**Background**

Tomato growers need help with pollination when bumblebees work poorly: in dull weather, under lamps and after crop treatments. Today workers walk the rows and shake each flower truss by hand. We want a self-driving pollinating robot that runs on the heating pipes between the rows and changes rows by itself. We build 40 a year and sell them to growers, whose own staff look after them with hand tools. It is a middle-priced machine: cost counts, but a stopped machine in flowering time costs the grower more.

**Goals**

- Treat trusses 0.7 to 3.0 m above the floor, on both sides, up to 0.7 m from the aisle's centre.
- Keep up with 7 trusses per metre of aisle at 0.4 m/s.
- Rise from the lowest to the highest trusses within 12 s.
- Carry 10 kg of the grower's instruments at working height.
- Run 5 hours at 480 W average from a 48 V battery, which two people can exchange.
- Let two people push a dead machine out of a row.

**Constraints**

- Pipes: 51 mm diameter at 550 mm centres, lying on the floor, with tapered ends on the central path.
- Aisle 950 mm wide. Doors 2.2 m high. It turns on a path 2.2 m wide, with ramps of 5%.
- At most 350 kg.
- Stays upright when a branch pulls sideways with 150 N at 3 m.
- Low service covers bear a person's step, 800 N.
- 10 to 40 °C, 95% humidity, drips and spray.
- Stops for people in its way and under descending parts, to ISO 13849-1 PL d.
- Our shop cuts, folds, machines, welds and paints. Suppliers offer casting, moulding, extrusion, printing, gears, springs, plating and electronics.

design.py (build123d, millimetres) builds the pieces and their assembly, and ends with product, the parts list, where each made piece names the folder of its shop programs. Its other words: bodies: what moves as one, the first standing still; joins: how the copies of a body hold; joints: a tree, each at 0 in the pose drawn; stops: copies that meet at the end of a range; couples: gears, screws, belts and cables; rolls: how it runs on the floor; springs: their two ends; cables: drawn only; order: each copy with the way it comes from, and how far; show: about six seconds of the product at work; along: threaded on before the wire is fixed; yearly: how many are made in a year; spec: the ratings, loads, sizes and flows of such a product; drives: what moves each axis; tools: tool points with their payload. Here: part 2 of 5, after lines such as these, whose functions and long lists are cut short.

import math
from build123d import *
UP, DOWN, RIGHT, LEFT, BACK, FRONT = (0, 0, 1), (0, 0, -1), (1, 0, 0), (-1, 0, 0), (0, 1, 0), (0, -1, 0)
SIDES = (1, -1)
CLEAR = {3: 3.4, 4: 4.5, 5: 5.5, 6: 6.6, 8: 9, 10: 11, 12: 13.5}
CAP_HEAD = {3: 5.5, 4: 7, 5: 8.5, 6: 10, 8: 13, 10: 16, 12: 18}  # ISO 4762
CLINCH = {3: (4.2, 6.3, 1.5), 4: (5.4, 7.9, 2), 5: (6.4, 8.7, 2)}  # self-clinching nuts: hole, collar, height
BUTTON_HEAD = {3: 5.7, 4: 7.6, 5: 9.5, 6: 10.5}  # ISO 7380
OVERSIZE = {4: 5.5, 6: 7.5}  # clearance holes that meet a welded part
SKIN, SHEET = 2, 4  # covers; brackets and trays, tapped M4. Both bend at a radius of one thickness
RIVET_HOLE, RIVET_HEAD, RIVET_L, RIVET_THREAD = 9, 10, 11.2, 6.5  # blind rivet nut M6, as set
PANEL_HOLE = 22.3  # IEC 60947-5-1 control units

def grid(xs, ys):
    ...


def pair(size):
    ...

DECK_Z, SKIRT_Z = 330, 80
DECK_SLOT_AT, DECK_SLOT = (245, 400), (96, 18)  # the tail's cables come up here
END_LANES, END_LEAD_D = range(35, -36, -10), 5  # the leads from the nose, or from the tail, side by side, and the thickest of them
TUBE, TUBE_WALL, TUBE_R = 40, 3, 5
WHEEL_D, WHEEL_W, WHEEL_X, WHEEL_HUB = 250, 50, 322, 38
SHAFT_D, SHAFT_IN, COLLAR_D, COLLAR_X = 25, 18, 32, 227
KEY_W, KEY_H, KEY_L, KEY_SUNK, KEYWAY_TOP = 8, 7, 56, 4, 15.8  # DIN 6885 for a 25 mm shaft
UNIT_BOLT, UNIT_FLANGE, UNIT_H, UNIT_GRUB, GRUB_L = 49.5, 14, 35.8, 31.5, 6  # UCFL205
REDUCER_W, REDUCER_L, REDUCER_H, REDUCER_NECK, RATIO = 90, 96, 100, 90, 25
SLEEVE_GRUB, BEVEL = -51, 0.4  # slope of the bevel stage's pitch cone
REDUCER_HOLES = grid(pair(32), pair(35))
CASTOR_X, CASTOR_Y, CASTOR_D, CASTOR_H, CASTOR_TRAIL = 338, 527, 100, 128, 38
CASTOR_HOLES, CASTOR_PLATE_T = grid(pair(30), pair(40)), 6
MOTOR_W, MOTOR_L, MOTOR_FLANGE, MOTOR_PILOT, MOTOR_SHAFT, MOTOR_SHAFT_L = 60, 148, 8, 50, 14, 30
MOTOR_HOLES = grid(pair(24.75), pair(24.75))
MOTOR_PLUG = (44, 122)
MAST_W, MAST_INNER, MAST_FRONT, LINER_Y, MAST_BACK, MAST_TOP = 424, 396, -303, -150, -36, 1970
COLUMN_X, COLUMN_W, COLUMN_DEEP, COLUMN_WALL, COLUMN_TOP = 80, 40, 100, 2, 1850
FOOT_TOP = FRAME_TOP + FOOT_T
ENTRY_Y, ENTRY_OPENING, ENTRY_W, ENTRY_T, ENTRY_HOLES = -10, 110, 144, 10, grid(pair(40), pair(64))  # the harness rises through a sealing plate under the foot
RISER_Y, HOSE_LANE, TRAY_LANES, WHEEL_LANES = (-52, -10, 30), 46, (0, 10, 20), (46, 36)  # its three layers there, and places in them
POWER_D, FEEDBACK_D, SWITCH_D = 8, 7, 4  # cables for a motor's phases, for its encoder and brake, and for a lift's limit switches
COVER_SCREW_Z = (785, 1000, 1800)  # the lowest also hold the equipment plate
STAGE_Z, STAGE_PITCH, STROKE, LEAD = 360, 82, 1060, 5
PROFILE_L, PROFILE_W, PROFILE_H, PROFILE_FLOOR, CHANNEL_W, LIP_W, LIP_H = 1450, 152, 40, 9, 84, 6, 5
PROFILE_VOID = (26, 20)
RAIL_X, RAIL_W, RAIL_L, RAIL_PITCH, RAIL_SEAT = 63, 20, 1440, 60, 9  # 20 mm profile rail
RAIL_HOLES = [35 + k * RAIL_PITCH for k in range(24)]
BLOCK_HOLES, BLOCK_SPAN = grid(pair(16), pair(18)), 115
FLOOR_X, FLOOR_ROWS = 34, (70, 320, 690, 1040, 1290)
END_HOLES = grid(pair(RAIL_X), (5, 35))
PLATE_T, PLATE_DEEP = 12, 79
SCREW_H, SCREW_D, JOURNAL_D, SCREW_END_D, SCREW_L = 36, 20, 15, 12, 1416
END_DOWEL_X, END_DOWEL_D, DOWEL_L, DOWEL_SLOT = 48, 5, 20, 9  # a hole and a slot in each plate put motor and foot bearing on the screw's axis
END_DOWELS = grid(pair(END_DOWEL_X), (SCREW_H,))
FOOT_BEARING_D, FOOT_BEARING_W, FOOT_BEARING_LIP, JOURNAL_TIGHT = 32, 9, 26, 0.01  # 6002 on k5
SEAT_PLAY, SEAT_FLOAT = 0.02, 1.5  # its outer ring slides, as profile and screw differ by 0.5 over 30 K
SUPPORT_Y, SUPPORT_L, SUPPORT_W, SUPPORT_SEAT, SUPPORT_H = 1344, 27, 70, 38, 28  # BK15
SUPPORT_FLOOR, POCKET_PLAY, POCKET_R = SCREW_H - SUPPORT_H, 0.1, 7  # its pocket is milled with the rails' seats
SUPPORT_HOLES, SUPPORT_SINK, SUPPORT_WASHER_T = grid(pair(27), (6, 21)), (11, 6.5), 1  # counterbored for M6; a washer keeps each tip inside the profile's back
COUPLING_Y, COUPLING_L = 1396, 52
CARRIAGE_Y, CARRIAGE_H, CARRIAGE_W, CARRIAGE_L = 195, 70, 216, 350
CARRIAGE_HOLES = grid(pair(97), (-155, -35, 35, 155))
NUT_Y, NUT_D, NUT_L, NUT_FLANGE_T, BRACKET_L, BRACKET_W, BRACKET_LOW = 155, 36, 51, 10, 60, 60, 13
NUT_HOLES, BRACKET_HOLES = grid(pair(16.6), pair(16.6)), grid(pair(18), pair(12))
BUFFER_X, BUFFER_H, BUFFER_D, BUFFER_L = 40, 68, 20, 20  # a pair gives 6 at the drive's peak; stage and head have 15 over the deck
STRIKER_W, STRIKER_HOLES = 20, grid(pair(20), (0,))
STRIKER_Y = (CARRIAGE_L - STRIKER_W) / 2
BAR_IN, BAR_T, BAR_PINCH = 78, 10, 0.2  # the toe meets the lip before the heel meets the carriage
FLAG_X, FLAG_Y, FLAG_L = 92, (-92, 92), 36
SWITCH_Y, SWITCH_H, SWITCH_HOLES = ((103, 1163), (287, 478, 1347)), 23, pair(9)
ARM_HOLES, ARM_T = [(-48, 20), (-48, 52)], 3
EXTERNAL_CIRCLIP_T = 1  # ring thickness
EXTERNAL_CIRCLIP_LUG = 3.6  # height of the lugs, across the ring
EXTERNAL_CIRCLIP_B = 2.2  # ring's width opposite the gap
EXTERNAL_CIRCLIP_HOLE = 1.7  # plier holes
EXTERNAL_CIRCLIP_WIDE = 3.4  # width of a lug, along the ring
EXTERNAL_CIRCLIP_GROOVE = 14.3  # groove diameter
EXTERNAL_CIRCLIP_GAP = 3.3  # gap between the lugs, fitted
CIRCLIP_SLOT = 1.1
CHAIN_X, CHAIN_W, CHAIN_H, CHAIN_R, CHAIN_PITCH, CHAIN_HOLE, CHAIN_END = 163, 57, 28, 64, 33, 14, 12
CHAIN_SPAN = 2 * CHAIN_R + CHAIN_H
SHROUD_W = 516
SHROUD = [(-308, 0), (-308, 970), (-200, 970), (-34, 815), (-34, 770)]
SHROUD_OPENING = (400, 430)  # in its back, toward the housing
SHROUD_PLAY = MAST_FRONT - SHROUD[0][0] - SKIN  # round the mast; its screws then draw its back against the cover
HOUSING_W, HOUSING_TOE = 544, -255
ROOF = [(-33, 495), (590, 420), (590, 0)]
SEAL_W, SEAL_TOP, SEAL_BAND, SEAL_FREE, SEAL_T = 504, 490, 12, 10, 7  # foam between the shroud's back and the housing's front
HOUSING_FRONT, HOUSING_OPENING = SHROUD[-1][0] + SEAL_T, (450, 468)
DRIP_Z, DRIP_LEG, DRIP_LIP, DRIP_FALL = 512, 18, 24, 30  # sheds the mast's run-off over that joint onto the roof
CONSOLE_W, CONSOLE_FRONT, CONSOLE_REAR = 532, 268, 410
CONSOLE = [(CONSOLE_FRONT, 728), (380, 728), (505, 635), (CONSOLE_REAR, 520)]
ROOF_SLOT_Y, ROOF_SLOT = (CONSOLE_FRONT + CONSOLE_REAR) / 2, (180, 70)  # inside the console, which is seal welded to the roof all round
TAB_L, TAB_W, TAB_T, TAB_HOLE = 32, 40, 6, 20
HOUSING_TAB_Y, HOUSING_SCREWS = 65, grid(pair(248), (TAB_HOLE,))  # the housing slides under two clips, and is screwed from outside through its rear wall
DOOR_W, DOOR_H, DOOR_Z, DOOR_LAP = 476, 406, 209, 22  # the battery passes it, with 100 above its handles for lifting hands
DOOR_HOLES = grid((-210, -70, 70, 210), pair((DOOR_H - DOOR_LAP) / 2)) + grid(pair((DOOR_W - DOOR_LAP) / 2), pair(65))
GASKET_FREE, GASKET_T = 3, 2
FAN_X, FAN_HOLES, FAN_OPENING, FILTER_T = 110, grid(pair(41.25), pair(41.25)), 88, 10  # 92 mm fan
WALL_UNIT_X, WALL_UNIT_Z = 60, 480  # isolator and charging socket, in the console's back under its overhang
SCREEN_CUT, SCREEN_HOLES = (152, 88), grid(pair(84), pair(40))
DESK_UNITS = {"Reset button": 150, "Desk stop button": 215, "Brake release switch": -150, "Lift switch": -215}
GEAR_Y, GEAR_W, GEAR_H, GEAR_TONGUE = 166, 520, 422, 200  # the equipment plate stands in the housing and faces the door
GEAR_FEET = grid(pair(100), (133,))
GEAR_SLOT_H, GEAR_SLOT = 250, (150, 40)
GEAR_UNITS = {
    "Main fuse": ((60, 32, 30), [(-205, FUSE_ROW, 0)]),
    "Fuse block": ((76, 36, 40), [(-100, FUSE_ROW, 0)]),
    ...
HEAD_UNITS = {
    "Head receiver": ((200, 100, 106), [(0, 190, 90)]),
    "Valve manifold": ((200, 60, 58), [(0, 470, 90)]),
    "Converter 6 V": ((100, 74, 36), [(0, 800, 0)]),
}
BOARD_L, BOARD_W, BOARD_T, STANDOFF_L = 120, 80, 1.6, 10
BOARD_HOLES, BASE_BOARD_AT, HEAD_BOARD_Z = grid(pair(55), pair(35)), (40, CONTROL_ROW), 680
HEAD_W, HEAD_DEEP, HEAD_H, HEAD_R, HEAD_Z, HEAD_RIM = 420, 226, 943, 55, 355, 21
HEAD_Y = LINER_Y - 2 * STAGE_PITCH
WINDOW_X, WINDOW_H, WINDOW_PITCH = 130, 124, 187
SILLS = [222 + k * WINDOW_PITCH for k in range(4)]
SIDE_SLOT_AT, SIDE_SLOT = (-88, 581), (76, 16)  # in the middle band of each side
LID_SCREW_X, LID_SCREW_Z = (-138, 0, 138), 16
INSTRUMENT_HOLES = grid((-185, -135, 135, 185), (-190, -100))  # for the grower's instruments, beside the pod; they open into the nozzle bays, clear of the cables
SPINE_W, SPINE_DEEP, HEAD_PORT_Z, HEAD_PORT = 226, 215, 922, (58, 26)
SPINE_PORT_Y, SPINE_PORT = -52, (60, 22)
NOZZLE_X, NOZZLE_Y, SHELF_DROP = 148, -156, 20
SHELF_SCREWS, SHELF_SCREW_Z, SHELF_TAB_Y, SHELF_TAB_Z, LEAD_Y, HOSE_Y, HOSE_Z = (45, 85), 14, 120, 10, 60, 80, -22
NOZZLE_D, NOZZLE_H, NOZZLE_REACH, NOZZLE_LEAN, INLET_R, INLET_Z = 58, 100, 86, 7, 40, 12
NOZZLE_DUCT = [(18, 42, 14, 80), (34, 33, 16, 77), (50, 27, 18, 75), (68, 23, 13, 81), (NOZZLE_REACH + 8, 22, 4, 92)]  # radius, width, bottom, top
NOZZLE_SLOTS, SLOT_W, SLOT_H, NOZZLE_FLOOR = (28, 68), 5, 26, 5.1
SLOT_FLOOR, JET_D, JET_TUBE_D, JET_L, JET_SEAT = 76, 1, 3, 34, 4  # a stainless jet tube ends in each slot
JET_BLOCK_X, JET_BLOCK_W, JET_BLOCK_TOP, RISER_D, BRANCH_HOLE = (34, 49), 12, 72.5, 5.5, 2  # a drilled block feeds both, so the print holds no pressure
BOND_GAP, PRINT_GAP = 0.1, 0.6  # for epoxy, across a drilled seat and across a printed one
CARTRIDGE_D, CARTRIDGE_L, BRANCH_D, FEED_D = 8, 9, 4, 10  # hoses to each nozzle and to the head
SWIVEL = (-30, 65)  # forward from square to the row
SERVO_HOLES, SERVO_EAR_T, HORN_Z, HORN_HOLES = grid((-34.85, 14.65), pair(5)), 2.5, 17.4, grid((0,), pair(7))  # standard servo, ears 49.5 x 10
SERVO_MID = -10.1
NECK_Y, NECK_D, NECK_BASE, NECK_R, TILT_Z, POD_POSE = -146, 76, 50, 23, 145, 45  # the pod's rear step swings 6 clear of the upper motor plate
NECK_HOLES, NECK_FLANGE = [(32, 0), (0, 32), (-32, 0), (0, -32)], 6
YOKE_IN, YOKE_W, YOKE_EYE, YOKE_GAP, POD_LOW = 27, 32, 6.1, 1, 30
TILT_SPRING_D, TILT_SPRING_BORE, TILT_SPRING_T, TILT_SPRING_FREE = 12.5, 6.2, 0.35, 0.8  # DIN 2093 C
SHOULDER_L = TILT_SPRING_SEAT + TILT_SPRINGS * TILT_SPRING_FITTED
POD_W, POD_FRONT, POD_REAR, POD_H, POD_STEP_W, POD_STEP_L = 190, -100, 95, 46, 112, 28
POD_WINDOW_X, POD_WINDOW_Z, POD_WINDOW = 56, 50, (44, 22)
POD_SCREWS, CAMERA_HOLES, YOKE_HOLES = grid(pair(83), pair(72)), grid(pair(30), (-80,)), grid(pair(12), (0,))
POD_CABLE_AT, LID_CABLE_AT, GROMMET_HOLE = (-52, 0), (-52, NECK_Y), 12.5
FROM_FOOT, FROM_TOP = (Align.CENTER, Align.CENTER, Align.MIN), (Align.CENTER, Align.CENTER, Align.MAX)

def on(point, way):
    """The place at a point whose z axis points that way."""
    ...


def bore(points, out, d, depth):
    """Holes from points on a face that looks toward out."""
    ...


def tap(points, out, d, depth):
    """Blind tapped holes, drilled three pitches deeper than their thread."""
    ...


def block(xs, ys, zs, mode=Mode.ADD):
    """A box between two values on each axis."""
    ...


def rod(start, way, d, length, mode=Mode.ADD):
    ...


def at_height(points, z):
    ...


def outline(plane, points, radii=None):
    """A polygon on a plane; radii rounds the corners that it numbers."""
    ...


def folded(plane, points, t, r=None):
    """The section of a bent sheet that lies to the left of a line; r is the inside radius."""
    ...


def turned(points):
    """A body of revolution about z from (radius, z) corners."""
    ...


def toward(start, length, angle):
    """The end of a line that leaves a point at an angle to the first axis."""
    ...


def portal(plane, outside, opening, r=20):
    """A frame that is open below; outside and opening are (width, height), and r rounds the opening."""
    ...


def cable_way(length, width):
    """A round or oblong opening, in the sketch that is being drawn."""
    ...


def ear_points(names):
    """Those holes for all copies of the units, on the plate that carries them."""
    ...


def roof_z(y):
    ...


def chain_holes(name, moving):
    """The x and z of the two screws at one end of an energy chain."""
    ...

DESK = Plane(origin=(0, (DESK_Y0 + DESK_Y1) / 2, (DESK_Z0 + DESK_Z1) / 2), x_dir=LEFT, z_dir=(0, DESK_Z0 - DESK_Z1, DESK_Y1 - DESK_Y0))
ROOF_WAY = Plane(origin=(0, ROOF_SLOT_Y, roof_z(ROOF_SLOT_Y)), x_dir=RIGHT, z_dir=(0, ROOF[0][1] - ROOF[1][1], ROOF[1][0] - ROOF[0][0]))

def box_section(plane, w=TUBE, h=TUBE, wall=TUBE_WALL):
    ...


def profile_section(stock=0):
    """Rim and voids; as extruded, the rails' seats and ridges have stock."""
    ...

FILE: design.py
def make_lift_profile():
    rim, voids = profile_section()
    with BuildPart() as profile:
        extrude(outline(Plane.XZ, rim), PROFILE_L, dir=BACK)
        for void in voids:
            extrude(outline(Plane.XZ, void), PROFILE_L, dir=BACK, mode=Mode.SUBTRACT)
        bore(at_height(grid(pair(RAIL_X), RAIL_HOLES), PROFILE_H), UP, 5, (PROFILE_H - PROFILE_VOID[1]) / 2)
        bore(at_height(grid(pair(FLOOR_X), FLOOR_ROWS), PROFILE_FLOOR), UP, OVERSIZE[6], PROFILE_FLOOR)
        with BuildSketch(Plane.XY.offset(SUPPORT_FLOOR)):
            with Locations((0, SUPPORT_Y + SUPPORT_L / 2)):
                RectangleRounded(SUPPORT_W + POCKET_PLAY, SUPPORT_L + 2 * POCKET_R, POCKET_R)
        extrude(amount=PROFILE_FLOOR - SUPPORT_FLOOR, mode=Mode.SUBTRACT)
        bore([(x, SUPPORT_Y + y, SUPPORT_FLOOR) for x, y in SUPPORT_HOLES], UP, 6, SUPPORT_FLOOR)
        bore([(PROFILE_W / 2, y + k, SWITCH_H) for stage in SWITCH_Y for y in stage for k in SWITCH_HOLES], RIGHT, 3, ((PROFILE_W - CHANNEL_W) / 2 - PROFILE_VOID[0]) / 2)
        for y, out in ((0, FRONT), (PROFILE_L, BACK)):
            tap([(x, y, z) for x, z in END_HOLES], out, 5, 12)
            bore([(x, y, z) for x, z in END_DOWELS], out, END_DOWEL_D, DOWEL_L / 2 + 2)
    return profile.part


def end_plate_blank():
    """Both end plates lie on z = 0 with the profile's back at y = 0; their screws go in from the top."""
    with BuildPart() as plate:
        with BuildSketch():
            with Locations((0, -PLATE_DEEP / 2)):
                RectangleRounded(PROFILE_W, PLATE_DEEP, 2)
            with Locations((END_DOWEL_X, -SCREW_H)):
                SlotOverall(DOWEL_SLOT, END_DOWEL_D, mode=Mode.SUBTRACT)
        extrude(amount=PLATE_T)
        bore([(x, -h, PLATE_T) for x, h in END_HOLES], UP, CLEAR[5], PLATE_T)
        bore([(-END_DOWEL_X, -SCREW_H, PLATE_T)], UP, END_DOWEL_D, PLATE_T)
        bore([(x, -BUFFER_H, PLATE_T) for x in pair(BUFFER_X)], UP, 6, PLATE_T)
    return plate.part


def make_motor_plate():
    with BuildPart() as plate:
        add(end_plate_blank())
        bore([(0, -SCREW_H, PLATE_T)], UP, MOTOR_PILOT, PLATE_T)
        bore([(x, y - SCREW_H, PLATE_T) for x, y in MOTOR_HOLES] + [(x, -h, PLATE_T) for x, h in ARM_HOLES], UP, 5, PLATE_T)
    return plate.part


def make_bearing_plate():
    with BuildPart() as plate:
        add(end_plate_blank())
        bore([(0, -SCREW_H, 0)], DOWN, FOOT_BEARING_LIP, PLATE_T)
        bore([(0, -SCREW_H, 0)], DOWN, FOOT_BEARING_D + SEAT_PLAY, FOOT_BEARING_W + SEAT_FLOAT)
    return plate.part


def block_screws():
    return [(x + a, y + b) for x, y in grid(pair(RAIL_X), pair(BLOCK_SPAN)) for a, b in BLOCK_HOLES]


def striker_screws():
    return [(x, y) for y in pair(STRIKER_Y) for x, _ in STRIKER_HOLES]


def make_carriage_plate():
    with BuildPart() as plate:
        with BuildSketch():
            RectangleRounded(CARRIAGE_W, CARRIAGE_L, 5)
        extrude(amount=PLATE_T)
        for points, d in ((block_screws() + striker_screws(), 5), (BRACKET_HOLES, 6)):
            bore(at_height(points, PLATE_T), UP, CLEAR[d], PLATE_T)
            bore(at_height(points, PLATE_T), UP, CAP_HEAD[d] + 1, d + 0.5)
        floor = [(x, y - CARRIAGE_Y) for x, y in grid(pair(FLOOR_X), FLOOR_ROWS[:2])]
        bore(at_height(CARRIAGE_HOLES + floor + grid((FLAG_X,), FLAG_Y), PLATE_T), UP, 6, PLATE_T)
    return plate.part


def make_striker_bar():
    """Thickens each end of the carriage, so that the buffers bear with their whole face."""
    with BuildPart() as bar:
        Box(2 * BUFFER_X + BUFFER_D, STRIKER_W, PLATE_T, align=FROM_TOP)
        bore(at_height(STRIKER_HOLES, 0), UP, 5, PLATE_T)
    return bar.part


def make_nut_bracket():
    """The ball nut's flange seats on z = 0. Its screws are tightened last, with the carriage run up to the support."""
    top = SCREW_H - CARRIAGE_H
    with BuildPart() as bracket:
        block(pair(BRACKET_W / 2), (top, SCREW_H - BRACKET_LOW), (0, BRACKET_L))
        bore([(0, 0, 0)], DOWN, NUT_D, BRACKET_L)
        tap(at_height(NUT_HOLES, 0), DOWN, 6, 12)
        tap([(x, top, CARRIAGE_Y - NUT_Y + y) for x, y in BRACKET_HOLES], FRONT, 6, 12)
    return bracket.part


def make_clamp_bar():
    """Presses the upper profile's lip on the lower carriage."""
    step = PROFILE_W / 2 + LIP_W + 0.5
    with BuildPart() as bar:
        block((BAR_IN, CARRIAGE_W / 2), pair(CARRIAGE_L / 2), (0, BAR_T))
        block((BAR_IN, step), pair(CARRIAGE_L / 2), (0, LIP_H - BAR_PINCH), Mode.SUBTRACT)
        bore([(x, y, BAR_T) for x, y in CARRIAGE_HOLES if x > 0], UP, CLEAR[6], BAR_T)
    return bar.part


def make_chain_arm():
    """Reaches from the upper motor plate to the left chain; the origin is that plate's, on its top."""
    top, back = STAGE_Z + PROFILE_L + PLATE_T, LINER_Y - STAGE_PITCH
    front, tip = LINER_Y - CHAIN_SPAN - ARM_T - back, -CHAIN_X - CHAIN_W / 2
    with BuildPart() as arm:
        extrude(folded(Plane.YZ.offset(tip), [(-11, ARM_T), (front, ARM_T), (front, -45)], ARM_T), -tip + ARM_HOLES[0][0] + 9, dir=RIGHT)
        block((-CARRIAGE_W / 2 - 6, 0), (front, front + 2 * ARM_T + 6), (-50, ARM_T), Mode.SUBTRACT)
        block((-PROFILE_W / 2 - 6, -PROFILE_W / 2 + 21), (0, -42), (0, ARM_T), Mode.SUBTRACT)  # clears the plate's screws
        with BuildSketch():  # over the chain's mouth
            with Locations((-CHAIN_X, front + 20)):
                SlotOverall(42, 18)
        extrude(amount=ARM_T, mode=Mode.SUBTRACT)
        bore([(x, -h, ARM_T) for x, h in ARM_HOLES], UP, CLEAR[5], ARM_T)
        bore([(x, front, z - top) for x, z in chain_holes("left", True)], FRONT, CLEAR[5], ARM_T)
    return arm.part


def make_chain_spacer():
    with BuildPart() as spacer:
        with BuildSketch():
            RectangleRounded(CHAIN_W, 2 * CHAIN_END, 4)
            with Locations(*[(x, 0) for x in pair(CHAIN_HOLE)]):
                Circle(4.25, mode=Mode.SUBTRACT)
        extrude(amount=LINER_Y - CHAIN_SPAN - HEAD_Y)
    return spacer.part


# Shroud, housing and console: welded aluminium sheet; the origin lies on the deck


def make_shroud_wrap():
    half, top = SHROUD_W / 2 - SKIN, SHROUD[1][1]
    with BuildPart() as wrap:
        extrude(folded(Plane.YZ, SHROUD[::-1], SKIN), half, both=True)
        block(pair(MAST_INNER / 2), (SHROUD[0][0], MAST_FRONT + 10), (0, top), Mode.SUBTRACT)
        block(pair((MAST_W + SHROUD_PLAY) / 2), (SHROUD[0][0], 0), (top - 14, top), Mode.SUBTRACT)
        block(pair((MAST_W + SHROUD_PLAY) / 2), (MAST_FRONT + 10, 0), (SHROUD[3][1] - 12, top), Mode.SUBTRACT)
    return wrap.part


def make_shroud_back():
    y, top = SHROUD[-1]
    with BuildPart() as back:
        extrude(portal(Plane.XZ.offset(-y), (SHROUD_W - 2 * SKIN, top), SHROUD_OPENING), SKIN, dir=FRONT)
        bore([(x, y, z - DECK_Z) for x, z in grid(pair(COLUMN_X), COVER_SCREW_Z[:2])], BACK, OVERSIZE[6], SKIN)
    return back.part


def make_drip_rail():
    """Seal welded along its top to the shroud's back."""
    knee = (SHROUD[-1][0], DRIP_Z)
    with BuildPart() as rail:
        extrude(folded(Plane.YZ, [toward(knee, DRIP_LEG, 90), knee, toward(knee, DRIP_LIP, -DRIP_FALL)], SKIN), SHROUD_W / 2 - SKIN, both=True)
    return rail.part


def make_shroud_side():
    with BuildPart() as side:
        extrude(outline(Plane.YZ, SHROUD[:4] + [(SHROUD[3][0], 0)], dict.fromkeys((1, 2, 3), 2 * SKIN)), SKIN / 2, both=True)
    return side.part


def tab_outline():
    return outline(Plane.XY, [(0, -TAB_W / 2), (0, TAB_W / 2), (-TAB_L, TAB_W / 2), (-TAB_L, -TAB_W / 2)], {2: 8, 3: 8})


def make_foot_tab():
    """A welded nut for the screws of shroud, wheel panels and housing."""
    with BuildPart() as tab:
        extrude(tab_outline(), TAB_T, dir=UP)
        bore([(-TAB_HOLE, 0, TAB_T)], UP, 6, TAB_T)
    return tab.part


def make_housing_tab():
    """Slides under a clip on the deck."""
    with BuildPart() as tab:
        extrude(tab_outline(), TAB_T, dir=UP)
    return tab.part


def make_housing_roof():
    """Roof and rear wall."""
    wall, edge = ROOF[2][0], HOUSING_FRONT + SKIN + SKIN * ROOF_WAY.z_dir.Y
    with BuildPart() as roof:
        extrude(folded(Plane.YZ, [ROOF[2], ROOF[1], (edge, roof_z(edge))], SKIN), HOUSING_W / 2 - SKIN, both=True)
        with BuildSketch(Plane.XZ.offset(-wall)):
            with Locations((0, DOOR_Z)):
                RectangleRounded(DOOR_W - 2 * DOOR_LAP, DOOR_H - 2 * DOOR_LAP, 10)
                with Locations(*DOOR_HOLES):
                    Circle(CLINCH[4][0] / 2)
            with Locations(*HOUSING_SCREWS):
                Circle(OVERSIZE[6] / 2)
        extrude(amount=SKIN, mode=Mode.SUBTRACT)
        with BuildSketch(ROOF_WAY):  # into the console
            SlotOverall(*ROOF_SLOT)
        extrude(amount=-SKIN, mode=Mode.SUBTRACT)
    return roof.part


def make_housing_front():
    """Seal welded to roof and sides, it presses the gasket on the shroud's back."""
    with BuildPart() as front:
        extrude(portal(Plane.XY, (HOUSING_W - 2 * SKIN, roof_z(HOUSING_FRONT + SKIN)), HOUSING_OPENING), SKIN, dir=DOWN)
    return front.part


def make_housing_side_right():
    """Its sloping front edge folds in to meet the shroud."""
    toe, peak = Vector(0, HOUSING_TOE, 0), Vector(0, *ROOF[0])
    along = (peak - toe).normalized()
    edge = Plane(origin=toe + along * 6, x_dir=RIGHT, z_dir=along)
    with BuildPart() as side:
        extrude(outline(Plane.YZ, [(HOUSING_TOE, 0), *ROOF], {2: 2 * SKIN}), SKIN, dir=LEFT)
        with Locations(edge):
            Box(20, 4 * SKIN, 1200, mode=Mode.SUBTRACT)
        extrude(folded(edge, [(0.5 + (SHROUD_W - HOUSING_W) / 2, 0), (0, 0), (0, 2 * SKIN + 0.5)], SKIN), (peak - toe).length - 10, dir=along)
    return side.part


def make_housing_side_left():
    with BuildPart() as side:
        add(mirror(make_housing_side_right(), Plane.YZ, mode=Mode.PRIVATE))
    return side.part


def console_line():
    return [(CONSOLE_FRONT, roof_z(CONSOLE_FRONT)), *CONSOLE, (CONSOLE_REAR, roof_z(CONSOLE_REAR))]


def console_seam():
    """Wrap and back are butt welded a little under the desk's edge."""
    edge, waist = Vector(CONSOLE[2]), Vector(CONSOLE[3])
    return tuple(edge + (waist - edge).normalized() * 25)[:2]


def make_console_back():
    with BuildPart() as back:
        extrude(folded(Plane.YZ, [(CONSOLE_REAR, roof_z(CONSOLE_REAR - SKIN)), CONSOLE[3], console_seam()], SKIN), CONSOLE_W / 2 - SKIN, both=True)
        bore([(x, CONSOLE_REAR, WALL_UNIT_Z) for x in pair(WALL_UNIT_X)], BACK, PANEL_HOLE, SKIN)
    return back.part


def make_console_wrap():
    with BuildPart() as wrap:
        extrude(folded(Plane.YZ, [console_seam(), *console_line()[3::-1]], SKIN), CONSOLE_W / 2 - SKIN, both=True)
        with BuildSketch(DESK):  # screen and controls
            RectangleRounded(*SCREEN_CUT, 2)
            with Locations(*SCREEN_HOLES):
                Circle(CLINCH[3][0] / 2)
            with Locations(*grid(DESK_UNITS.values(), (0,))):
                Circle(PANEL_HOLE / 2)
        extrude(amount=-SKIN, mode=Mode.SUBTRACT)
    return wrap.part


def make_console_side():
    with BuildPart() as side:
        extrude(outline(Plane.YZ, console_line(), {1: 2 * SKIN, 2: 2 * SKIN, 3: 2 * SKIN, 4: SKIN}), SKIN / 2, both=True)
    return side.part


def make_service_door():
    """The fan blows filtered air in on one side, and it leaves through a second filter."""
    with BuildPart() as door:
        with BuildSketch():
            RectangleRounded(DOOR_W, DOOR_H, 10)
            with Locations(*DOOR_HOLES):
                Circle(CLEAR[4] / 2, mode=Mode.SUBTRACT)
            for x, screw_hole in ((FAN_X, CLEAR[4]), (-FAN_X, CLINCH[4][0])):
                with Locations((x, 0)):
                    Circle(FAN_OPENING / 2, mode=Mode.SUBTRACT)
                    with Locations(*FAN_HOLES):
                        Circle(screw_hole / 2, mode=Mode.SUBTRACT)
        extrude(amount=SKIN)
    return door.part


def make_door_gasket():
    """Closed-cell foam at its free thickness; it hangs from the door's inside, z = 0."""
    with BuildPart() as gasket:
        with BuildSketch():
            RectangleRounded(DOOR_W, DOOR_H, 10)
            RectangleRounded(DOOR_W - 2 * DOOR_LAP + 4, DOOR_H - 2 * DOOR_LAP + 4, 12, mode=Mode.SUBTRACT)
            with Locations(*DOOR_HOLES):
                Circle(2.5, mode=Mode.SUBTRACT)
        extrude(amount=-GASKET_FREE)
    return gasket.part


def make_equipment_plate():
    """Stands on the mast's foot, z = 0, and a tongue ties its top to the columns."""
    toe, tab, tab_z = GEAR_FEET[0][1] - 12, SHROUD[3][0] + SHEET, COVER_SCREW_Z[0] - FOOT_TOP
    with BuildPart() as plate:
        extrude(folded(Plane.YZ, [(toe, 0), (GEAR_Y, 0), (GEAR_Y, GEAR_H), (tab, GEAR_H), (tab, tab_z + 15)], SHEET), GEAR_W / 2, both=True)
        for s in SIDES:
            block((s * GEAR_TONGUE / 2, s * GEAR_W / 2), (tab - SHEET, GEAR_Y - 30), (GEAR_H - SHEET, tab_z + 15), Mode.SUBTRACT)
        with BuildSketch(Plane.XZ.offset(-GEAR_Y)):
            with Locations((0, GEAR_SLOT_H)):
                SlotOverall(*GEAR_SLOT)
        extrude(amount=SHEET, mode=Mode.SUBTRACT)
        bore(at_height(GEAR_FEET, SHEET), UP, OVERSIZE[6], SHEET)
        bore([(x, tab, tab_z) for x in pair(COLUMN_X)], BACK, OVERSIZE[6], SHEET)
        bore([(-x, GEAR_Y, z) for x, z in ear_points(GEAR_UNITS)], BACK, 4, SHEET)
        bore([(-BASE_BOARD_AT[0] - x, GEAR_Y, BASE_BOARD_AT[1] + z) for x, z in BOARD_HOLES], BACK, 3, SHEET)
    return plate.part


def make_io_board():
    with BuildPart() as board:
        with BuildSketch():
            Rectangle(BOARD_L, BOARD_W)
            with Locations(*BOARD_HOLES):
                Circle(1.6, mode=Mode.SUBTRACT)
        extrude(amount=BOARD_T)
    return board.part


# Head


def head_screws():
    """The x and z at which the head is screwed to the upper carriage."""
    return [(x, STAGE_Z + CARRIAGE_Y + y - HEAD_Z) for x, y in CARRIAGE_HOLES]


def make_head_back():
    half = HEAD_W / 2
    with BuildPart() as back:
        extrude(folded(Plane.XY, [(half, -HEAD_RIM), (half, 0), (-half, 0), (-half, -HEAD_RIM)], SKIN), HEAD_H, dir=UP)
        bore([(x, 0, z) for x, z in head_screws()], BACK, CLEAR[6], SKIN)
        bore([(x, 0, z - HEAD_Z) for x, z in chain_holes("right", True)], BACK, CLEAR[5], SKIN)
        bore([(x, 0, HEAD_BOARD_Z + z) for x, z in BOARD_HOLES], BACK, CLEAR[3], SKIN)
        bore([(x, 0, z) for x, z in ear_points(HEAD_UNITS)], BACK, CLEAR[5], SKIN)
        with BuildSketch(Plane.XZ):  # the chain's cables come in here
            with Locations((CHAIN_X, HEAD_PORT_Z)):
                SlotOverall(*HEAD_PORT)
        extrude(amount=SKIN, mode=Mode.SUBTRACT)
    return back.part


def make_head_spine():
    front = -SKIN - SHEET
    with BuildPart() as spine:
        block(pair(SPINE_W / 2 - SHEET), (front, -SKIN), (SHEET, HEAD_H - SHEET))
        bore([(x, front, z) for x, z in head_screws()], FRONT, CLEAR[6], SHEET)
        bore([(x, front, z) for x, z in ear_points(HEAD_UNITS)], FRONT, 4, SHEET)
        bore([(x, front, HEAD_BOARD_Z + z) for x, z in BOARD_HOLES], FRONT, 3, SHEET)
    return spine.part


def make_spine_wall():
    """The inner wall of four bays, with the ways for their hoses and leads."""
    with BuildPart() as wall:
        with BuildSketch(Plane.YZ):
            with Locations((-SKIN, HEAD_H / 2)):
                Rectangle(SPINE_DEEP - SKIN, HEAD_H - 2 * SHEET, align=(Align.MAX, Align.CENTER))
            for sill in SILLS:
                with Locations((NOZZLE_Y, sill - SHELF_DROP)):
                    with Locations(*[(y, SHELF_SCREW_Z) for y in SHELF_SCREWS]):
                        Circle(2, mode=Mode.SUBTRACT)
                    with Locations((LEAD_Y, HOSE_Z), (HOSE_Y, HOSE_Z)):
                        Circle(GROMMET_HOLE / 2, mode=Mode.SUBTRACT)
            with Locations((SPINE_PORT_Y, HEAD_PORT_Z)):
                SlotOverall(*SPINE_PORT, mode=Mode.SUBTRACT)
            with Locations((-110, 80)):  # hand hole
                RectangleRounded(130, 100, 20, mode=Mode.SUBTRACT)
        extrude(amount=SHEET / 2, both=True)
    return wall.part


def make_head_lid():
    """Top and bottom of the head; its outer face lies on z = 0."""
    half, front, flange = HEAD_W / 2 - SKIN - 0.3, SKIN - HEAD_DEEP, LID_SCREW_X[-1] + 9
    with BuildPart() as lid:
        plan = [(half, -SKIN), (-half, -SKIN), (-half, front + 0.3), (half, front + 0.3)]
        extrude(outline(Plane.XY, plan, {0: 3, 1: 3, 2: HEAD_R - SKIN, 3: HEAD_R - SKIN}), SHEET, dir=DOWN)
        block(pair(flange + SHEET), (front, front + 3 * SHEET), (-SHEET, 0), Mode.SUBTRACT)  # bend reliefs
        extrude(folded(Plane.YZ, [(front + 4 * SHEET, 0), (front, 0), (front, -26)], SHEET), flange, both=True)
        bore([(x, front, -LID_SCREW_Z) for x in LID_SCREW_X], FRONT, 4, SHEET)
        bore([(x, NECK_Y + y, 0) for x, y in NECK_HOLES], UP, 4, SHEET)
        bore(at_height(INSTRUMENT_HOLES, 0), UP, 4, SHEET)  # on the lower lid the mat covers them
        bore([(0, NECK_Y, 0), (*LID_CABLE_AT, 0)], UP, GROMMET_HOLE, SHEET)  # cable ways above; below, the drain and the mat's lead
    return lid.part


def make_head_shell():
    half, rear = HEAD_W / 2, -HEAD_RIM - 0.5
    with BuildPart() as shell:
        extrude(folded(Plane.XY, [(-half, rear), (-half, -HEAD_DEEP), (half, -HEAD_DEEP), (half, rear)], SKIN, HEAD_R - SKIN), HEAD_H, dir=UP)
        for s in SIDES:
            for sill in SILLS:
                block((s * WINDOW_X, s * half), (-HEAD_DEEP, 0), (sill, sill + WINDOW_H), Mode.SUBTRACT)
            bore([(s * half, NOZZLE_Y + SHELF_TAB_Y, sill - SHELF_DROP + SHELF_TAB_Z) for sill in SILLS], (s, 0, 0), OVERSIZE[4], SKIN)
        with BuildSketch(Plane.YZ):
            with Locations(SIDE_SLOT_AT):
                RectangleRounded(*SIDE_SLOT, 3)
        extrude(amount=half, both=True, mode=Mode.SUBTRACT)
        bore([(x, -HEAD_DEEP, z) for x, z in grid(LID_SCREW_X, (LID_SCREW_Z, HEAD_H - LID_SCREW_Z))], FRONT, OVERSIZE[4], SKIN)
    return shell.part


def make_shelf_right():
    """The floor of one bay; the origin lies on its top, on the nozzle's axis."""
    inner, outer, front, rear = SPINE_W / 2 - NOZZLE_X, HEAD_W / 2 - SKIN - NOZZLE_X, -56, 150
    edge = outer - 2 * SHEET
    with BuildPart() as shelf:
        extrude(folded(Plane.XZ.offset(-rear), [(inner, 24), (inner, -SHEET), (outer, -SHEET), (outer, SHELF_DROP - 1)], SHEET), rear - front, dir=FRONT)
        block((edge - 2, outer), (SHELF_TAB_Y + 14, rear), (-SHEET, SHELF_DROP), Mode.SUBTRACT)
        nose = [(edge - 2, SHELF_TAB_Y - 14), (edge - 2, -30), (26, front), (outer, front), (outer, SHELF_TAB_Y - 14)]
        extrude(outline(Plane.XY.offset(-SHEET), nose), 30, dir=UP, mode=Mode.SUBTRACT)
        with BuildSketch():
            with Locations((0, -SERVO_MID)):
                Rectangle(20.6, 41)
            with Locations(*[(y, -x) for x, y in SERVO_HOLES]):
                Circle(2)
            SlotArc(CenterArc((0, 0), INLET_R, -SWIVEL[1] - 3, SWIVEL[1] - SWIVEL[0] + 6, mode=Mode.PRIVATE), 10)  # the hose swings in it
        extrude(amount=-SHEET, mode=Mode.SUBTRACT)
        bore([(inner, y, SHELF_SCREW_Z) for y in SHELF_SCREWS], LEFT, CLEAR[4], SHEET)
        bore([(outer, SHELF_TAB_Y, SHELF_TAB_Z)], RIGHT, 4, SHEET)
    return shelf.part


def make_shelf_left():
    with BuildPart() as shelf:
        add(mirror(make_shelf_right(), Plane.YZ, mode=Mode.PRIVATE))
    return shelf.part

def make_nozzle():
    """A drum on the servo's disc, with a flared duct along +x that ends in two upright slots, each with its jet."""
    r, middle = NOZZLE_D / 2, sum(NOZZLE_SLOTS) / 2
    with BuildPart() as nozzle:
        for x, width, low, high in NOZZLE_DUCT:
            with BuildSketch(Plane.YZ.offset(x)):
                with Locations((0, (low + high) / 2)):
                    RectangleRounded(width, high - low, 6)
        loft()
        split(bisect_by=Plane(origin=(NOZZLE_REACH, 0, middle), z_dir=(math.cos(math.radians(NOZZLE_LEAN)), 0, -math.sin(math.radians(NOZZLE_LEAN)))), keep=Keep.BOTTOM)
        revolve(outline(Plane.XZ, [(0, 0), (r, 0), (r, NOZZLE_H - 12), (r - 12, NOZZLE_H), (0, NOZZLE_H)], {2: 8, 3: 8}), Axis.Z)
        with BuildSketch(Plane.XY.offset(INLET_Z)):  # boss for the jet block
            RectangleRounded(JET_BLOCK_X[1] + 4, JET_BLOCK_W + 8, 4, align=(Align.MIN, Align.CENTER))
        extrude(amount=12)
        with BuildSketch(Plane.YZ.offset(SLOT_FLOOR)):
            with Locations(*grid((0,), NOZZLE_SLOTS)):
                SlotOverall(SLOT_H, SLOT_W, rotation=90)
        extrude(amount=NOZZLE_REACH, mode=Mode.SUBTRACT)
        with Locations((sum(JET_BLOCK_X) / 2, 0, INLET_Z)):
            Box(JET_BLOCK_X[1] - JET_BLOCK_X[0] + PRINT_GAP, JET_BLOCK_W + PRINT_GAP, JET_BLOCK_TOP - INLET_Z, align=FROM_FOOT, mode=Mode.SUBTRACT)
        bore([(SLOT_FLOOR, 0, z) for z in NOZZLE_SLOTS], RIGHT, JET_TUBE_D + PRINT_GAP, SLOT_FLOOR - JET_BLOCK_X[1])
        bore(at_height(HORN_HOLES, NOZZLE_H), UP, 6.5, NOZZLE_H - NOZZLE_FLOOR)
        bore(at_height(HORN_HOLES, NOZZLE_FLOOR), UP, CLEAR[3], NOZZLE_FLOOR)
    return nozzle.part


def jet_passages():
    """The jet block's blind holes, each seat before the passage in its floor: mouth, the way it faces, diameter and depth."""
    inlet, face = (INLET_R, 0, INLET_Z), JET_BLOCK_X[1]
    riser = [(inlet, DOWN, CARTRIDGE_D + BOND_GAP, CARTRIDGE_L + 0.5), (inlet, DOWN, RISER_D, NOZZLE_SLOTS[1] + BRANCH_HOLE / 2 + 0.2 - INLET_Z)]
    return riser + [((face, 0, z), RIGHT, d, depth) for d, depth in ((JET_TUBE_D + BOND_GAP, JET_SEAT), (BRANCH_HOLE, face - INLET_R)) for z in NOZZLE_SLOTS]


def make_jet_block():
    """Bonded into the nozzle from below, it leads the air from the hose's cartridge to both jet tubes."""
    with BuildPart() as jets:
        block(JET_BLOCK_X, pair(JET_BLOCK_W / 2), (INLET_Z, JET_BLOCK_TOP))
        for mouth, out, d, depth in jet_passages():
            bore([mouth], out, d, depth)
            with Locations(on(mouth, out) * Pos(0, 0, -depth)):  # the drill's point
                Cone(0, d / 2, 0.3 * d, align=FROM_TOP, mode=Mode.SUBTRACT)
    return jets.part


def make_jet_tube():
    with BuildPart() as tube:
        with BuildSketch():
            Circle(JET_TUBE_D / 2)
            Circle(JET_D / 2, mode=Mode.SUBTRACT)
        extrude(amount=JET_L)
    return tube.part


# Camera pod


def make_pod_neck():
    """The tilt servo lies in a pocket on its right side."""
    left, seat = YOKE_GAP - YOKE_IN, YOKE_IN - HORN_Z
    with BuildPart() as neck:
        Cone(NECK_D / 2, NECK_D / 2 - 2, NECK_BASE, align=FROM_FOOT)
        with BuildSketch(Plane.YZ.offset(left)):
            with Locations((0, TILT_Z)):
                Circle(NECK_R)
                Rectangle(2 * NECK_R, TILT_Z - NECK_BASE + 1, align=(Align.CENTER, Align.MAX))
        extrude(amount=-left + YOKE_IN - 4)
        for x, y in NECK_HOLES:
            with BuildSketch(Plane.XY.offset(NECK_FLANGE)):
                with Locations((x * 1.25, y * 1.25)):
                    SlotCenterToCenter(16, 9, rotation=90 * (x == 0))
            extrude(amount=NECK_BASE, mode=Mode.SUBTRACT)
        bore(at_height(NECK_HOLES, NECK_FLANGE), UP, CLEAR[4], NECK_FLANGE)
        block((seat, YOKE_IN), pair(14.5), (TILT_Z + SERVO_MID - 28, TILT_Z + 17.5), Mode.SUBTRACT)
        block((seat - 27.2, seat), pair(10.3), (TILT_Z + SERVO_MID - 20.5, TILT_Z + SERVO_MID + 20.5), Mode.SUBTRACT)
        bore([(seat, y, TILT_Z + x) for x, y in SERVO_HOLES], RIGHT, 2.3, 10)
        bore([(left, 0, TILT_Z)], LEFT, 6, 10)  # insert M5 for the shoulder screw
        bore([(-2, 0, 0)], DOWN, 16, TILT_Z - 30)
        bore([(0, 0, 0)], DOWN, 44, NECK_BASE - 6)
    return neck.part


def make_pod_yoke():
    half = YOKE_IN + SHEET
    with BuildPart() as yoke:
        extrude(folded(Plane.XZ, [(half, -YOKE_W / 2), (half, POD_LOW), (-half, POD_LOW), (-half, -YOKE_W / 2)], SHEET), YOKE_W / 2, both=True)
        chamfer(yoke.edges().filter_by(Axis.X).group_by(Axis.Z)[0], 6)
        bore([(half, y, 0) for _, y in HORN_HOLES], RIGHT, CLEAR[3], SHEET)
        bore([(-half, 0, 0)], LEFT, YOKE_EYE, SHEET)
        bore(at_height(YOKE_HOLES, POD_LOW), UP, 4, SHEET)
    return yoke.part


def pod_floor_plan(play):
    with BuildSketch(Plane.XY.offset(POD_LOW)) as plan:
        with Locations((0, (POD_FRONT + POD_REAR) / 2)):
            RectangleRounded(POD_W - 13 + play, POD_REAR - POD_FRONT - 9 + play, 4)
    return plan.sketch


def make_pod_floor():
    with BuildPart() as floor:
        extrude(pod_floor_plan(0), SKIN, dir=UP)
        bore(at_height(POD_SCREWS + CAMERA_HOLES, POD_LOW), DOWN, CLEAR[3], SKIN)
        bore(at_height(YOKE_HOLES, POD_LOW), DOWN, CLEAR[4], SKIN)
        bore([(*POD_CABLE_AT, POD_LOW)], DOWN, GROMMET_HOLE, SKIN)
    return floor.part


def make_pod_shell():
    half, top = POD_W / 2, POD_LOW + POD_H
    with BuildPart() as shell:
        section = [(-half, POD_LOW), (half, POD_LOW), (half, top), (-half, top)]
        extrude(outline(Plane.XZ.offset(-POD_REAR), section, {0: 5, 1: 5, 2: 18, 3: 18}), POD_REAR - POD_FRONT, dir=FRONT)
        fillet(shell.faces().filter_by(Axis.Y).edges(), 3)
        step = [(-POD_STEP_W / 2, POD_LOW + 10), (POD_STEP_W / 2, POD_LOW + 10), (POD_STEP_W / 2, top), (-POD_STEP_W / 2, top)]
        extrude(outline(Plane.XZ.offset(10 - POD_REAR), step, dict.fromkeys(range(4), 6)), POD_STEP_L + 10, dir=BACK)
        fillet(shell.faces().sort_by(Axis.Y)[-1].edges(), 5)
        extrude(pod_floor_plan(0.6), SKIN, dir=UP, mode=Mode.SUBTRACT)
        block(pair(half - 17), (POD_FRONT + 5, POD_REAR - 5), (POD_LOW, top - 3), Mode.SUBTRACT)
        block(pair(half - 4), pair(62), (POD_LOW + 6, top - 12), Mode.SUBTRACT)
        block(pair(POD_STEP_W / 2 - 4), (0, POD_REAR + POD_STEP_L - 4), (POD_LOW + 14, top - 4), Mode.SUBTRACT)
        for grow, deep in ((0.6, SKIN), (-4, 6)):
            with BuildSketch(Plane.XZ.offset(-POD_FRONT)):
                with Locations(*[(x, POD_WINDOW_Z) for x in pair(POD_WINDOW_X)]):
                    SlotOverall(POD_WINDOW[0] + grow, POD_WINDOW[1] + grow)
            extrude(amount=-deep, mode=Mode.SUBTRACT)
        bore(at_height(POD_SCREWS, POD_LOW + SKIN), DOWN, 2.3, 10)
    return shell.part


def make_pod_window():
    with BuildPart() as pane:
        with BuildSketch():
            SlotOverall(*POD_WINDOW)
        extrude(amount=SKIN)
    return pane.part


# Bought: fasteners


def prism(z, across_flats, height):
    with BuildSketch(Plane.XY.offset(z)) as hexagon:
        RegularPolygon(across_flats / 2, 6, major_radius=False)
    extrude(hexagon.sketch, height)


def socket(z, across_flats, depth):
    with BuildSketch(Plane.XY.offset(z)) as hexagon:
        RegularPolygon(across_flats / 2, 6, major_radius=False)
    extrude(hexagon.sketch, -depth, mode=Mode.SUBTRACT)


def make_cap_screw(d, length):
    with BuildPart() as screw:
        turned([(0, -length), (d / 2, -length), (d / 2, 0), (CAP_HEAD[d] / 2, 0), (CAP_HEAD[d] / 2, d), (0, d)])
        socket(d, {3: 2.5, 4: 3, 5: 4, 6: 5, 8: 6, 10: 8}[d], 0.55 * d)
    return screw.part


def make_button_screw(d, length):
    r, high = BUTTON_HEAD[d] / 2, 0.55 * d
    with BuildPart() as screw:
        turned([(0, -length), (d / 2, -length), (d / 2, 0), (r, 0), (r, 0.3 * high), (0.55 * r, high), (0, high)])
        socket(high, {3: 2, 4: 2.5, 5: 3, 6: 4}[d], 0.6 * high)
    return screw.part


def make_grub_screw():
    with BuildPart() as screw:
        turned([(0, -GRUB_L), (2.4, -GRUB_L), (3, 0.6 - GRUB_L), (3, 0), (0, 0)])
        socket(0, 3, 2.3)
    return screw.part


def make_tapping_screw():
    with BuildPart() as screw:
        turned([(0, -9.5), (0.3, -9.5), (1.45, -7.2), (1.45, 0), (2.75, 0), (2.75, 1.4), (1.8, 2.4), (0, 2.4)])
    return screw.part


def make_flange_bolt():
    with BuildPart() as bolt:
        turned([(0, -35), (6, -35), (6, 0), (13, 0), (13, 1.8), (8, 3.5), (0, 3.5)])
        prism(3, 16, 8.5)
    return bolt.part


def make_shoulder_screw():
    with BuildPart() as screw:
        turned([(0, -SHOULDER_L - 6), (2.5, -SHOULDER_L - 6), (2.5, -SHOULDER_L), (3, -SHOULDER_L), (3, 0), (5, 0), (5, 4), (0, 4)])
        socket(4, 3, 2.5)
    return screw.part


def make_disc_spring():
    """At its free height, about its middle; the inner edge is on top."""
    rim, eye, top = TILT_SPRING_D / 2, TILT_SPRING_BORE / 2, TILT_SPRING_FREE / 2
    with BuildPart() as spring:
        turned([(rim, -top), (rim, TILT_SPRING_T - top), (eye, top), (eye, top - TILT_SPRING_T)])
    return spring.part


def make_nut(d, across_flats, height):
    with BuildPart() as nut:
        prism(0, across_flats, height)
        rod((0, 0, 0), UP, d, height, Mode.SUBTRACT)
    return nut.part


def make_ring(inside, outside, z0, z1):
    """Washers, spacers, inserts and bearing rings."""
    with BuildPart() as ring:
        turned([(inside / 2, z0), (outside / 2, z0), (outside / 2, z1), (inside / 2, z1)])
    return ring.part


def make_collared_ring(inside, body, collar, below, above):
    """Clinch nuts and flanged bushes: the collar stands on z = 0."""
    with BuildPart() as ring:
        turned([(inside / 2, -below), (body / 2, -below), (body / 2, 0), (collar / 2, 0), (collar / 2, above), (inside / 2, above)])
    return ring.part


def make_clinch_nut(d):
    hole, collar, height = CLINCH[d]
    return make_collared_ring(d, hole, collar, 0.9, height)


def make_grommet(panel, way=6):
    """Push-in grommet with a tapered barb; the panel lies under z = 0."""
    r = GROMMET_HOLE / 2
    with BuildPart() as grommet:
        turned([(way / 2, 2), (r + 1, 2), (r + 2.5, 0), (r, 0), (r, -panel), (r + 1, -panel), (r - 0.5, -panel - 2), (way / 2, -panel - 2)])
    return grommet.part


def make_edge_grommet(length, width, panel=SKIN):
    """Lines a wide cable way in a cover that lies under z = 0; its barb snaps behind the sheet."""
    with BuildPart() as grommet:
        for grow, z, high, mode in ((5, 0, 1.5, Mode.ADD), (0, -panel, panel, Mode.ADD), (1.6, -panel - 1.5, 1.5, Mode.ADD), (-3, -panel - 1.5, panel + 3, Mode.SUBTRACT)):
            with BuildSketch(Plane.XY.offset(z)):
                add(cable_way(length + grow, width + grow))
            extrude(amount=high, mode=mode)
    return grommet.part


def make_deck_grommet():
    """Its slit membrane closes round the tail's leads."""
    with BuildPart() as grommet:
        add(make_edge_grommet(*DECK_SLOT))
        with BuildSketch():
            SlotOverall(*DECK_SLOT)
            with Locations(*grid(END_LANES, (0,))):
                Circle(END_LEAD_D / 2, mode=Mode.SUBTRACT)
        extrude(amount=-SKIN)
    return grommet.part


def make_entry_plate():
    """Hangs under z = 0; the lips that close round each cable are drawn as plain holes."""
    middle = [*TRAY_LANES, *WHEEL_LANES, *(-x for x in WHEEL_LANES)]
    with BuildPart() as plate:
        with BuildSketch():
            with Locations((0, ENTRY_Y)):
                RectangleRounded(ENTRY_W, ENTRY_W, 8)
                with Locations(*ENTRY_HOLES):
                    Circle(CLEAR[5] / 2, mode=Mode.SUBTRACT)
            for y, lanes, d in zip(RISER_Y, ([HOSE_LANE], middle, END_LANES), (FEED_D, POWER_D, END_LEAD_D)):
                with Locations(*grid(lanes, (y,))):
                    Circle(d / 2 + 0.1, mode=Mode.SUBTRACT)
        extrude(amount=-ENTRY_T)
    return plate.part


def make_housing_gasket():
    """One length of foam strip at its free thickness; it stands on the housing's front, z = 0."""
    half = SEAL_W / 2
    with BuildPart() as gasket:
        extrude(folded(Plane.XY, [(half, 0), (half, SEAL_TOP), (-half, SEAL_TOP), (-half, 0)], SEAL_BAND, 20), SEAL_FREE, dir=UP)
    return gasket.part


def make_rivet_nut():
    """Its head lies flush with z = 0; the collar that folds behind the wall is left out."""
    r, head, neck = RIVET_HOLE / 2, RIVET_HEAD / 2, RIVET_THREAD - RIVET_L
    with BuildPart() as nut:
        turned([(3.6, 0), (head, 0), (r, r - head), (r, -RIVET_L), (3, -RIVET_L), (3, neck), (3.6, neck)])
    return nut.part


def make_external_circlip_ring():
    inner = EXTERNAL_CIRCLIP_GROOVE / 2  # it sits on the groove's floor
    across = EXTERNAL_CIRCLIP_GAP / 2 + EXTERNAL_CIRCLIP_WIDE / 2  # from the middle to a plier hole
    with BuildPart() as ring:
        with BuildSketch() as flat:
            with Locations((0, 0.2 * EXTERNAL_CIRCLIP_B)):
                Circle(inner + 0.8 * EXTERNAL_CIRCLIP_B)  # off centre: the ring thins towards its lugs
            with Locations((-across, -0.6 * inner), (across, -0.6 * inner)):
                Rectangle(EXTERNAL_CIRCLIP_WIDE, inner + EXTERNAL_CIRCLIP_LUG, align=(Align.CENTER, Align.MAX))
            Circle(inner + EXTERNAL_CIRCLIP_LUG, mode=Mode.INTERSECT)
            Circle(inner, mode=Mode.SUBTRACT)
            Rectangle(EXTERNAL_CIRCLIP_GAP, inner + 2 * EXTERNAL_CIRCLIP_LUG, align=(Align.CENTER, Align.MAX), mode=Mode.SUBTRACT)
            fillet(flat.vertices(), 0.15 * EXTERNAL_CIRCLIP_B)
            down = math.sqrt((inner + EXTERNAL_CIRCLIP_LUG - EXTERNAL_CIRCLIP_HOLE) ** 2 - across**2)
            with Locations((-across, -down), (across, -down)):
                Circle(EXTERNAL_CIRCLIP_HOLE / 2, mode=Mode.SUBTRACT)  # for the pliers
        extrude(amount=EXTERNAL_CIRCLIP_T)
    return ring.part


def make_tube_plug(w, h, wall):
    """The tube's end lies on z = 0."""
    with BuildPart() as plug:
        with BuildSketch():
            RectangleRounded(w, h, TUBE_R)
        extrude(amount=4)
        extrude(box_section(Plane.XY, w - 2 * wall, h - 2 * wall, 2), -14)
    return plug.part


def make_standoff(d, across_flats, length, stud):
    with BuildPart() as standoff:
        prism(0, across_flats, length)
        rod((0, 0, 0), DOWN, d, stud)
        bore([(0, 0, length)], UP, d, 7)
    return standoff.part


def make_dowel(d):
    r, lead = d / 2, d / 10
    with BuildPart() as dowel:
        turned([(0, 0), (r - lead, 0), (r, lead), (r, DOWEL_L - lead), (r - lead, DOWEL_L), (0, DOWEL_L)])
    return dowel.part


def make_key():
    with BuildPart() as key:
        with BuildSketch(Plane.YZ.offset(SHAFT_D / 2 - KEY_SUNK)):
            SlotOverall(KEY_L, KEY_W, rotation=90)
        extrude(amount=KEY_H)
    return key.part


# Bought: running gear


def make_bearing_housing():
    with BuildPart() as housing:
        with BuildSketch():
            Circle(34)
            with Locations(*[(x, 0) for x in pair(UNIT_BOLT)]):
                Circle(15.5)
            make_hull()
        extrude(amount=UNIT_FLANGE)
        rod((0, 0, 0), UP, 64, 27)
        bore([(0, 0, 27)], UP, 33.8, 27)
        bore([(x, 0, UNIT_FLANGE) for x in pair(UNIT_BOLT)], UP, 16, UNIT_FLANGE)
    return housing.part


def make_bearing_ring():
    with BuildPart() as ring:
        add(make_ring(SHAFT_D, 33.7, 1.7, UNIT_H))
        rod((0, 0, UNIT_GRUB), FRONT, 6, 20, Mode.SUBTRACT)
    return ring.part


def make_reducer_housing():
    """The origin lies on the hollow output, which runs along x; the motor comes from -y."""
    with BuildPart() as housing:
        Box(REDUCER_W, REDUCER_L, REDUCER_H)
        chamfer(housing.edges().filter_by(Axis.X), 6)
        block(pair(32), (-REDUCER_NECK, 0), pair(32))
        bore([(REDUCER_W / 2, 0, 0)], RIGHT, 40.1, REDUCER_W)
        rod((-16, 0, 0), RIGHT, 74, 38.1, Mode.SUBTRACT)
        bore([(0, -REDUCER_NECK, 0)], FRONT, 30.1, REDUCER_NECK)
        bore([(0, -REDUCER_NECK, 0)], FRONT, MOTOR_PILOT, 3.5)
        bore([(x, -REDUCER_NECK, z) for x, z in MOTOR_HOLES], FRONT, 5, 12)
        bore(at_height(REDUCER_HOLES, REDUCER_H / 2), UP, 8, 16)
    return housing.part


def make_reducer_input():
    """In the motor's frame; it ends in the bevel pinion's cone."""
    with BuildPart() as hub:
        turned([(0, -4), (15, -4), (15, 38 - REDUCER_NECK), (36 * BEVEL, 36 - REDUCER_NECK), (22 * BEVEL, 22 - REDUCER_NECK), (0, 22 - REDUCER_NECK)])
        rod((0, 0, 0), DOWN, MOTOR_SHAFT, MOTOR_SHAFT_L + 1, Mode.SUBTRACT)
        block((0, 9.3), pair(2.5), (-MOTOR_SHAFT_L, 0), Mode.SUBTRACT)
    return hub.part


def make_reducer_output():
    with BuildPart() as sleeve:
        hole, low, top = SHAFT_D / 2, SLEEVE_GRUB - 6, REDUCER_W / 2
        turned([(hole, low), (20, low), (20, 20 * BEVEL + 0.2), (36, 36 * BEVEL + 0.2), (36, 22), (20, 22), (20, top), (hole, top)])
        block((0, KEYWAY_TOP), pair(KEY_W / 2), (low, top), Mode.SUBTRACT)
        rod((0, 0, SLEEVE_GRUB), FRONT, 6, 20, Mode.SUBTRACT)
    return sleeve.part


def make_motor_case():
    """Stator, brake and encoder in one case; its flange seats on z = 0."""
    with BuildPart() as case:
        Box(MOTOR_W, MOTOR_W, MOTOR_L, align=FROM_FOOT)
        chamfer(case.edges().filter_by(Axis.Z), 2)
        with Locations(*[(1.17 * x, 1.17 * y, MOTOR_FLANGE) for x, y in MOTOR_HOLES]):
            Box(18, 18, MOTOR_L, align=FROM_FOOT, mode=Mode.SUBTRACT)
        for z in (MOTOR_FLANGE + 8, MOTOR_L - 42):  # seams of the end shields
            with BuildSketch(Plane.XY.offset(z)):
                Rectangle(MOTOR_W, MOTOR_W)
                Rectangle(MOTOR_W - 1.6, MOTOR_W - 1.6, mode=Mode.SUBTRACT)
            extrude(amount=1.2, mode=Mode.SUBTRACT)
        block((0, MOTOR_PLUG[0]), pair(10), (MOTOR_PLUG[1] - 12, MOTOR_PLUG[1] + 12))
        rod((0, 0, 0), DOWN, MOTOR_PILOT, 3)
        bore(at_height(MOTOR_HOLES, MOTOR_FLANGE), UP, CLEAR[5], MOTOR_FLANGE)
        rod((0, 0, -3), UP, MOTOR_SHAFT + 0.1, MOTOR_L - 10, Mode.SUBTRACT)
        rod((0, 0, 20), UP, 34.6, 60, Mode.SUBTRACT)
    return case.part


def make_motor_rotor():
    with BuildPart() as rotor:
        rod((0, 0, -MOTOR_SHAFT_L), UP, MOTOR_SHAFT, MOTOR_SHAFT_L + MOTOR_L - 14)
        rod((0, 0, 20.1), UP, 34, 59.8)
        block((0, 9), pair(2.5), (2 - MOTOR_SHAFT_L, -8))  # key 5 x 5
    return rotor.part


def make_wheel_centre():
    rim = WHEEL_D / 2 - 15
    with BuildPart() as centre:
        turned([(SHAFT_D / 2, 0), (30, 0), (34, 18), (rim - 10, 18), (rim - 6, 0), (rim, 0), (rim, WHEEL_W), (rim - 6, WHEEL_W), (rim - 10, 28), (34, 28), (30, WHEEL_HUB), (SHAFT_D / 2, WHEEL_HUB)])
        block((0, KEYWAY_TOP), pair(KEY_W / 2), (0, WHEEL_W), Mode.SUBTRACT)
    return centre.part


def make_wheel_tyre():
    r = WHEEL_D / 2
    with BuildPart() as tyre:
        revolve(outline(Plane.XZ, [(r - 15, 0), (r, 0), (r, WHEEL_W), (r - 15, WHEEL_W)], {1: 6, 2: 6}), Axis.Z)
    return tyre.part


def make_castor_plate():
    """The castor hangs below z = 0 and trails toward +y."""
    with BuildPart() as plate:
        with BuildSketch():
            RectangleRounded(85, 100, 7)
            with Locations(*CASTOR_HOLES):
                Circle(CLEAR[8] / 2, mode=Mode.SUBTRACT)
        extrude(amount=-3)
        turned([(0, -3), (23, -3), (29, -7.5), (6, -7.5), (6, -15.7), (9, -15.7), (7, -18.5), (0, -18.5)])  # upper race and king pin
    return plate.part


def make_castor_fork():
    axle, crown = CASTOR_D / 2 - CASTOR_H, -13
    with BuildPart() as fork:
        extrude(folded(Plane.XZ, [(24.5, axle - 20), (24.5, crown), (-24.5, crown), (-24.5, axle - 20)], 2.5, 4), CASTOR_D, both=True)
        with BuildSketch(Plane.YZ):
            with Locations((CASTOR_TRAIL, axle)):
                Circle(13)
            with Locations((0, crown - 5)):
                Rectangle(60, 10)
            make_hull()
        extrude(amount=CASTOR_D, both=True, mode=Mode.INTERSECT)
        turned([(0, crown), (32, crown), (29, -7.6), (0, -7.6)])
        rod((0, 0, 0), DOWN, 12.2, 30, Mode.SUBTRACT)
        rod((-31, CASTOR_TRAIL, axle), RIGHT, 10, 62)
        for s in SIDES:
            rod((s * 24.5, CASTOR_TRAIL, axle), (s, 0, 0), 17, 6)
    return fork.part


def make_castor_wheel():
    r = CASTOR_D / 2
    half = [(5.1, 21.8), (11, 21.8), (11, 8), (r - 16, 8), (r - 14, 16), (r, 16)]
    with BuildPart() as wheel:
        revolve(outline(Plane.XZ, half + [(x, -z) for x, z in half[::-1]], {5: 5, 6: 5}), Axis.Z)
    return wheel.part


# Bought: lift


def rail_section(play):
    right = [(10, 0), (10, 4), (7.3, 6.5), (7.3, 10.5), (10, 13), (10, 17.5)]
    right = [(x + play, z + play * (z > 17)) for x, z in right]
    return outline(Plane.XZ, right + [(-x, z) for x, z in right[::-1]])


def make_guide_rail():
    start = (PROFILE_L - RAIL_L) / 2
    with BuildPart() as rail:
        extrude(Pos(0, start) * rail_section(0), RAIL_L, dir=BACK)
        bore([(0, y, 17.5) for y in RAIL_HOLES], UP, 9.5, 17.5 - RAIL_SEAT)
        bore([(0, y, 17.5) for y in RAIL_HOLES], UP, 6, 17.5)
    return rail.part


def make_guide_block():
    top = CARRIAGE_H - PROFILE_H
    with BuildPart() as guide:
        block(pair(22), pair(25.25), (4.6, top))
        block(pair(21.5), pair(38.75), (4.6, top - 0.8))  # end caps with wipers
        extrude(rail_section(0.03), 40, both=True, mode=Mode.SUBTRACT)
        bore(at_height(BLOCK_HOLES, top), UP, 5, 6.5)
    return guide.part


def make_ball_screw():
    journal, end, top = JOURNAL_D / 2, SCREW_END_D / 2, SUPPORT_Y + SUPPORT_L + 13
    with BuildPart() as screw:
        turned([(0, -11.5), (journal - 0.3, -11.5), (journal + JOURNAL_TIGHT / 2, -11.2), (journal + JOURNAL_TIGHT / 2, 0), (SCREW_D / 2, 0), (SCREW_D / 2, SUPPORT_Y), (journal, SUPPORT_Y), (journal, top), (end, top), (end, SCREW_L), (0, SCREW_L)])
        add(make_ring(EXTERNAL_CIRCLIP_GROOVE, SCREW_D, -FOOT_BEARING_W - CIRCLIP_SLOT, -FOOT_BEARING_W), mode=Mode.SUBTRACT)
        block((0, 7.3), pair(2), (COUPLING_Y + 2, SCREW_L - 2))  # key 4 x 4
    return screw.part


def make_ball_nut():
    with BuildPart() as nut:
        with BuildSketch():
            Circle(29)
            Rectangle(58, 44, mode=Mode.INTERSECT)
            with Locations(*NUT_HOLES, *grid(pair(23.5), (0,))):
                Circle(CLEAR[6] / 2, mode=Mode.SUBTRACT)
        extrude(amount=-NUT_FLANGE_T)
        rod((0, 0, 0), UP, NUT_D - 0.04, NUT_L - NUT_FLANGE_T)
        rod((0, 0, -NUT_FLANGE_T), UP, SCREW_D, NUT_L, Mode.SUBTRACT)
    return nut.part
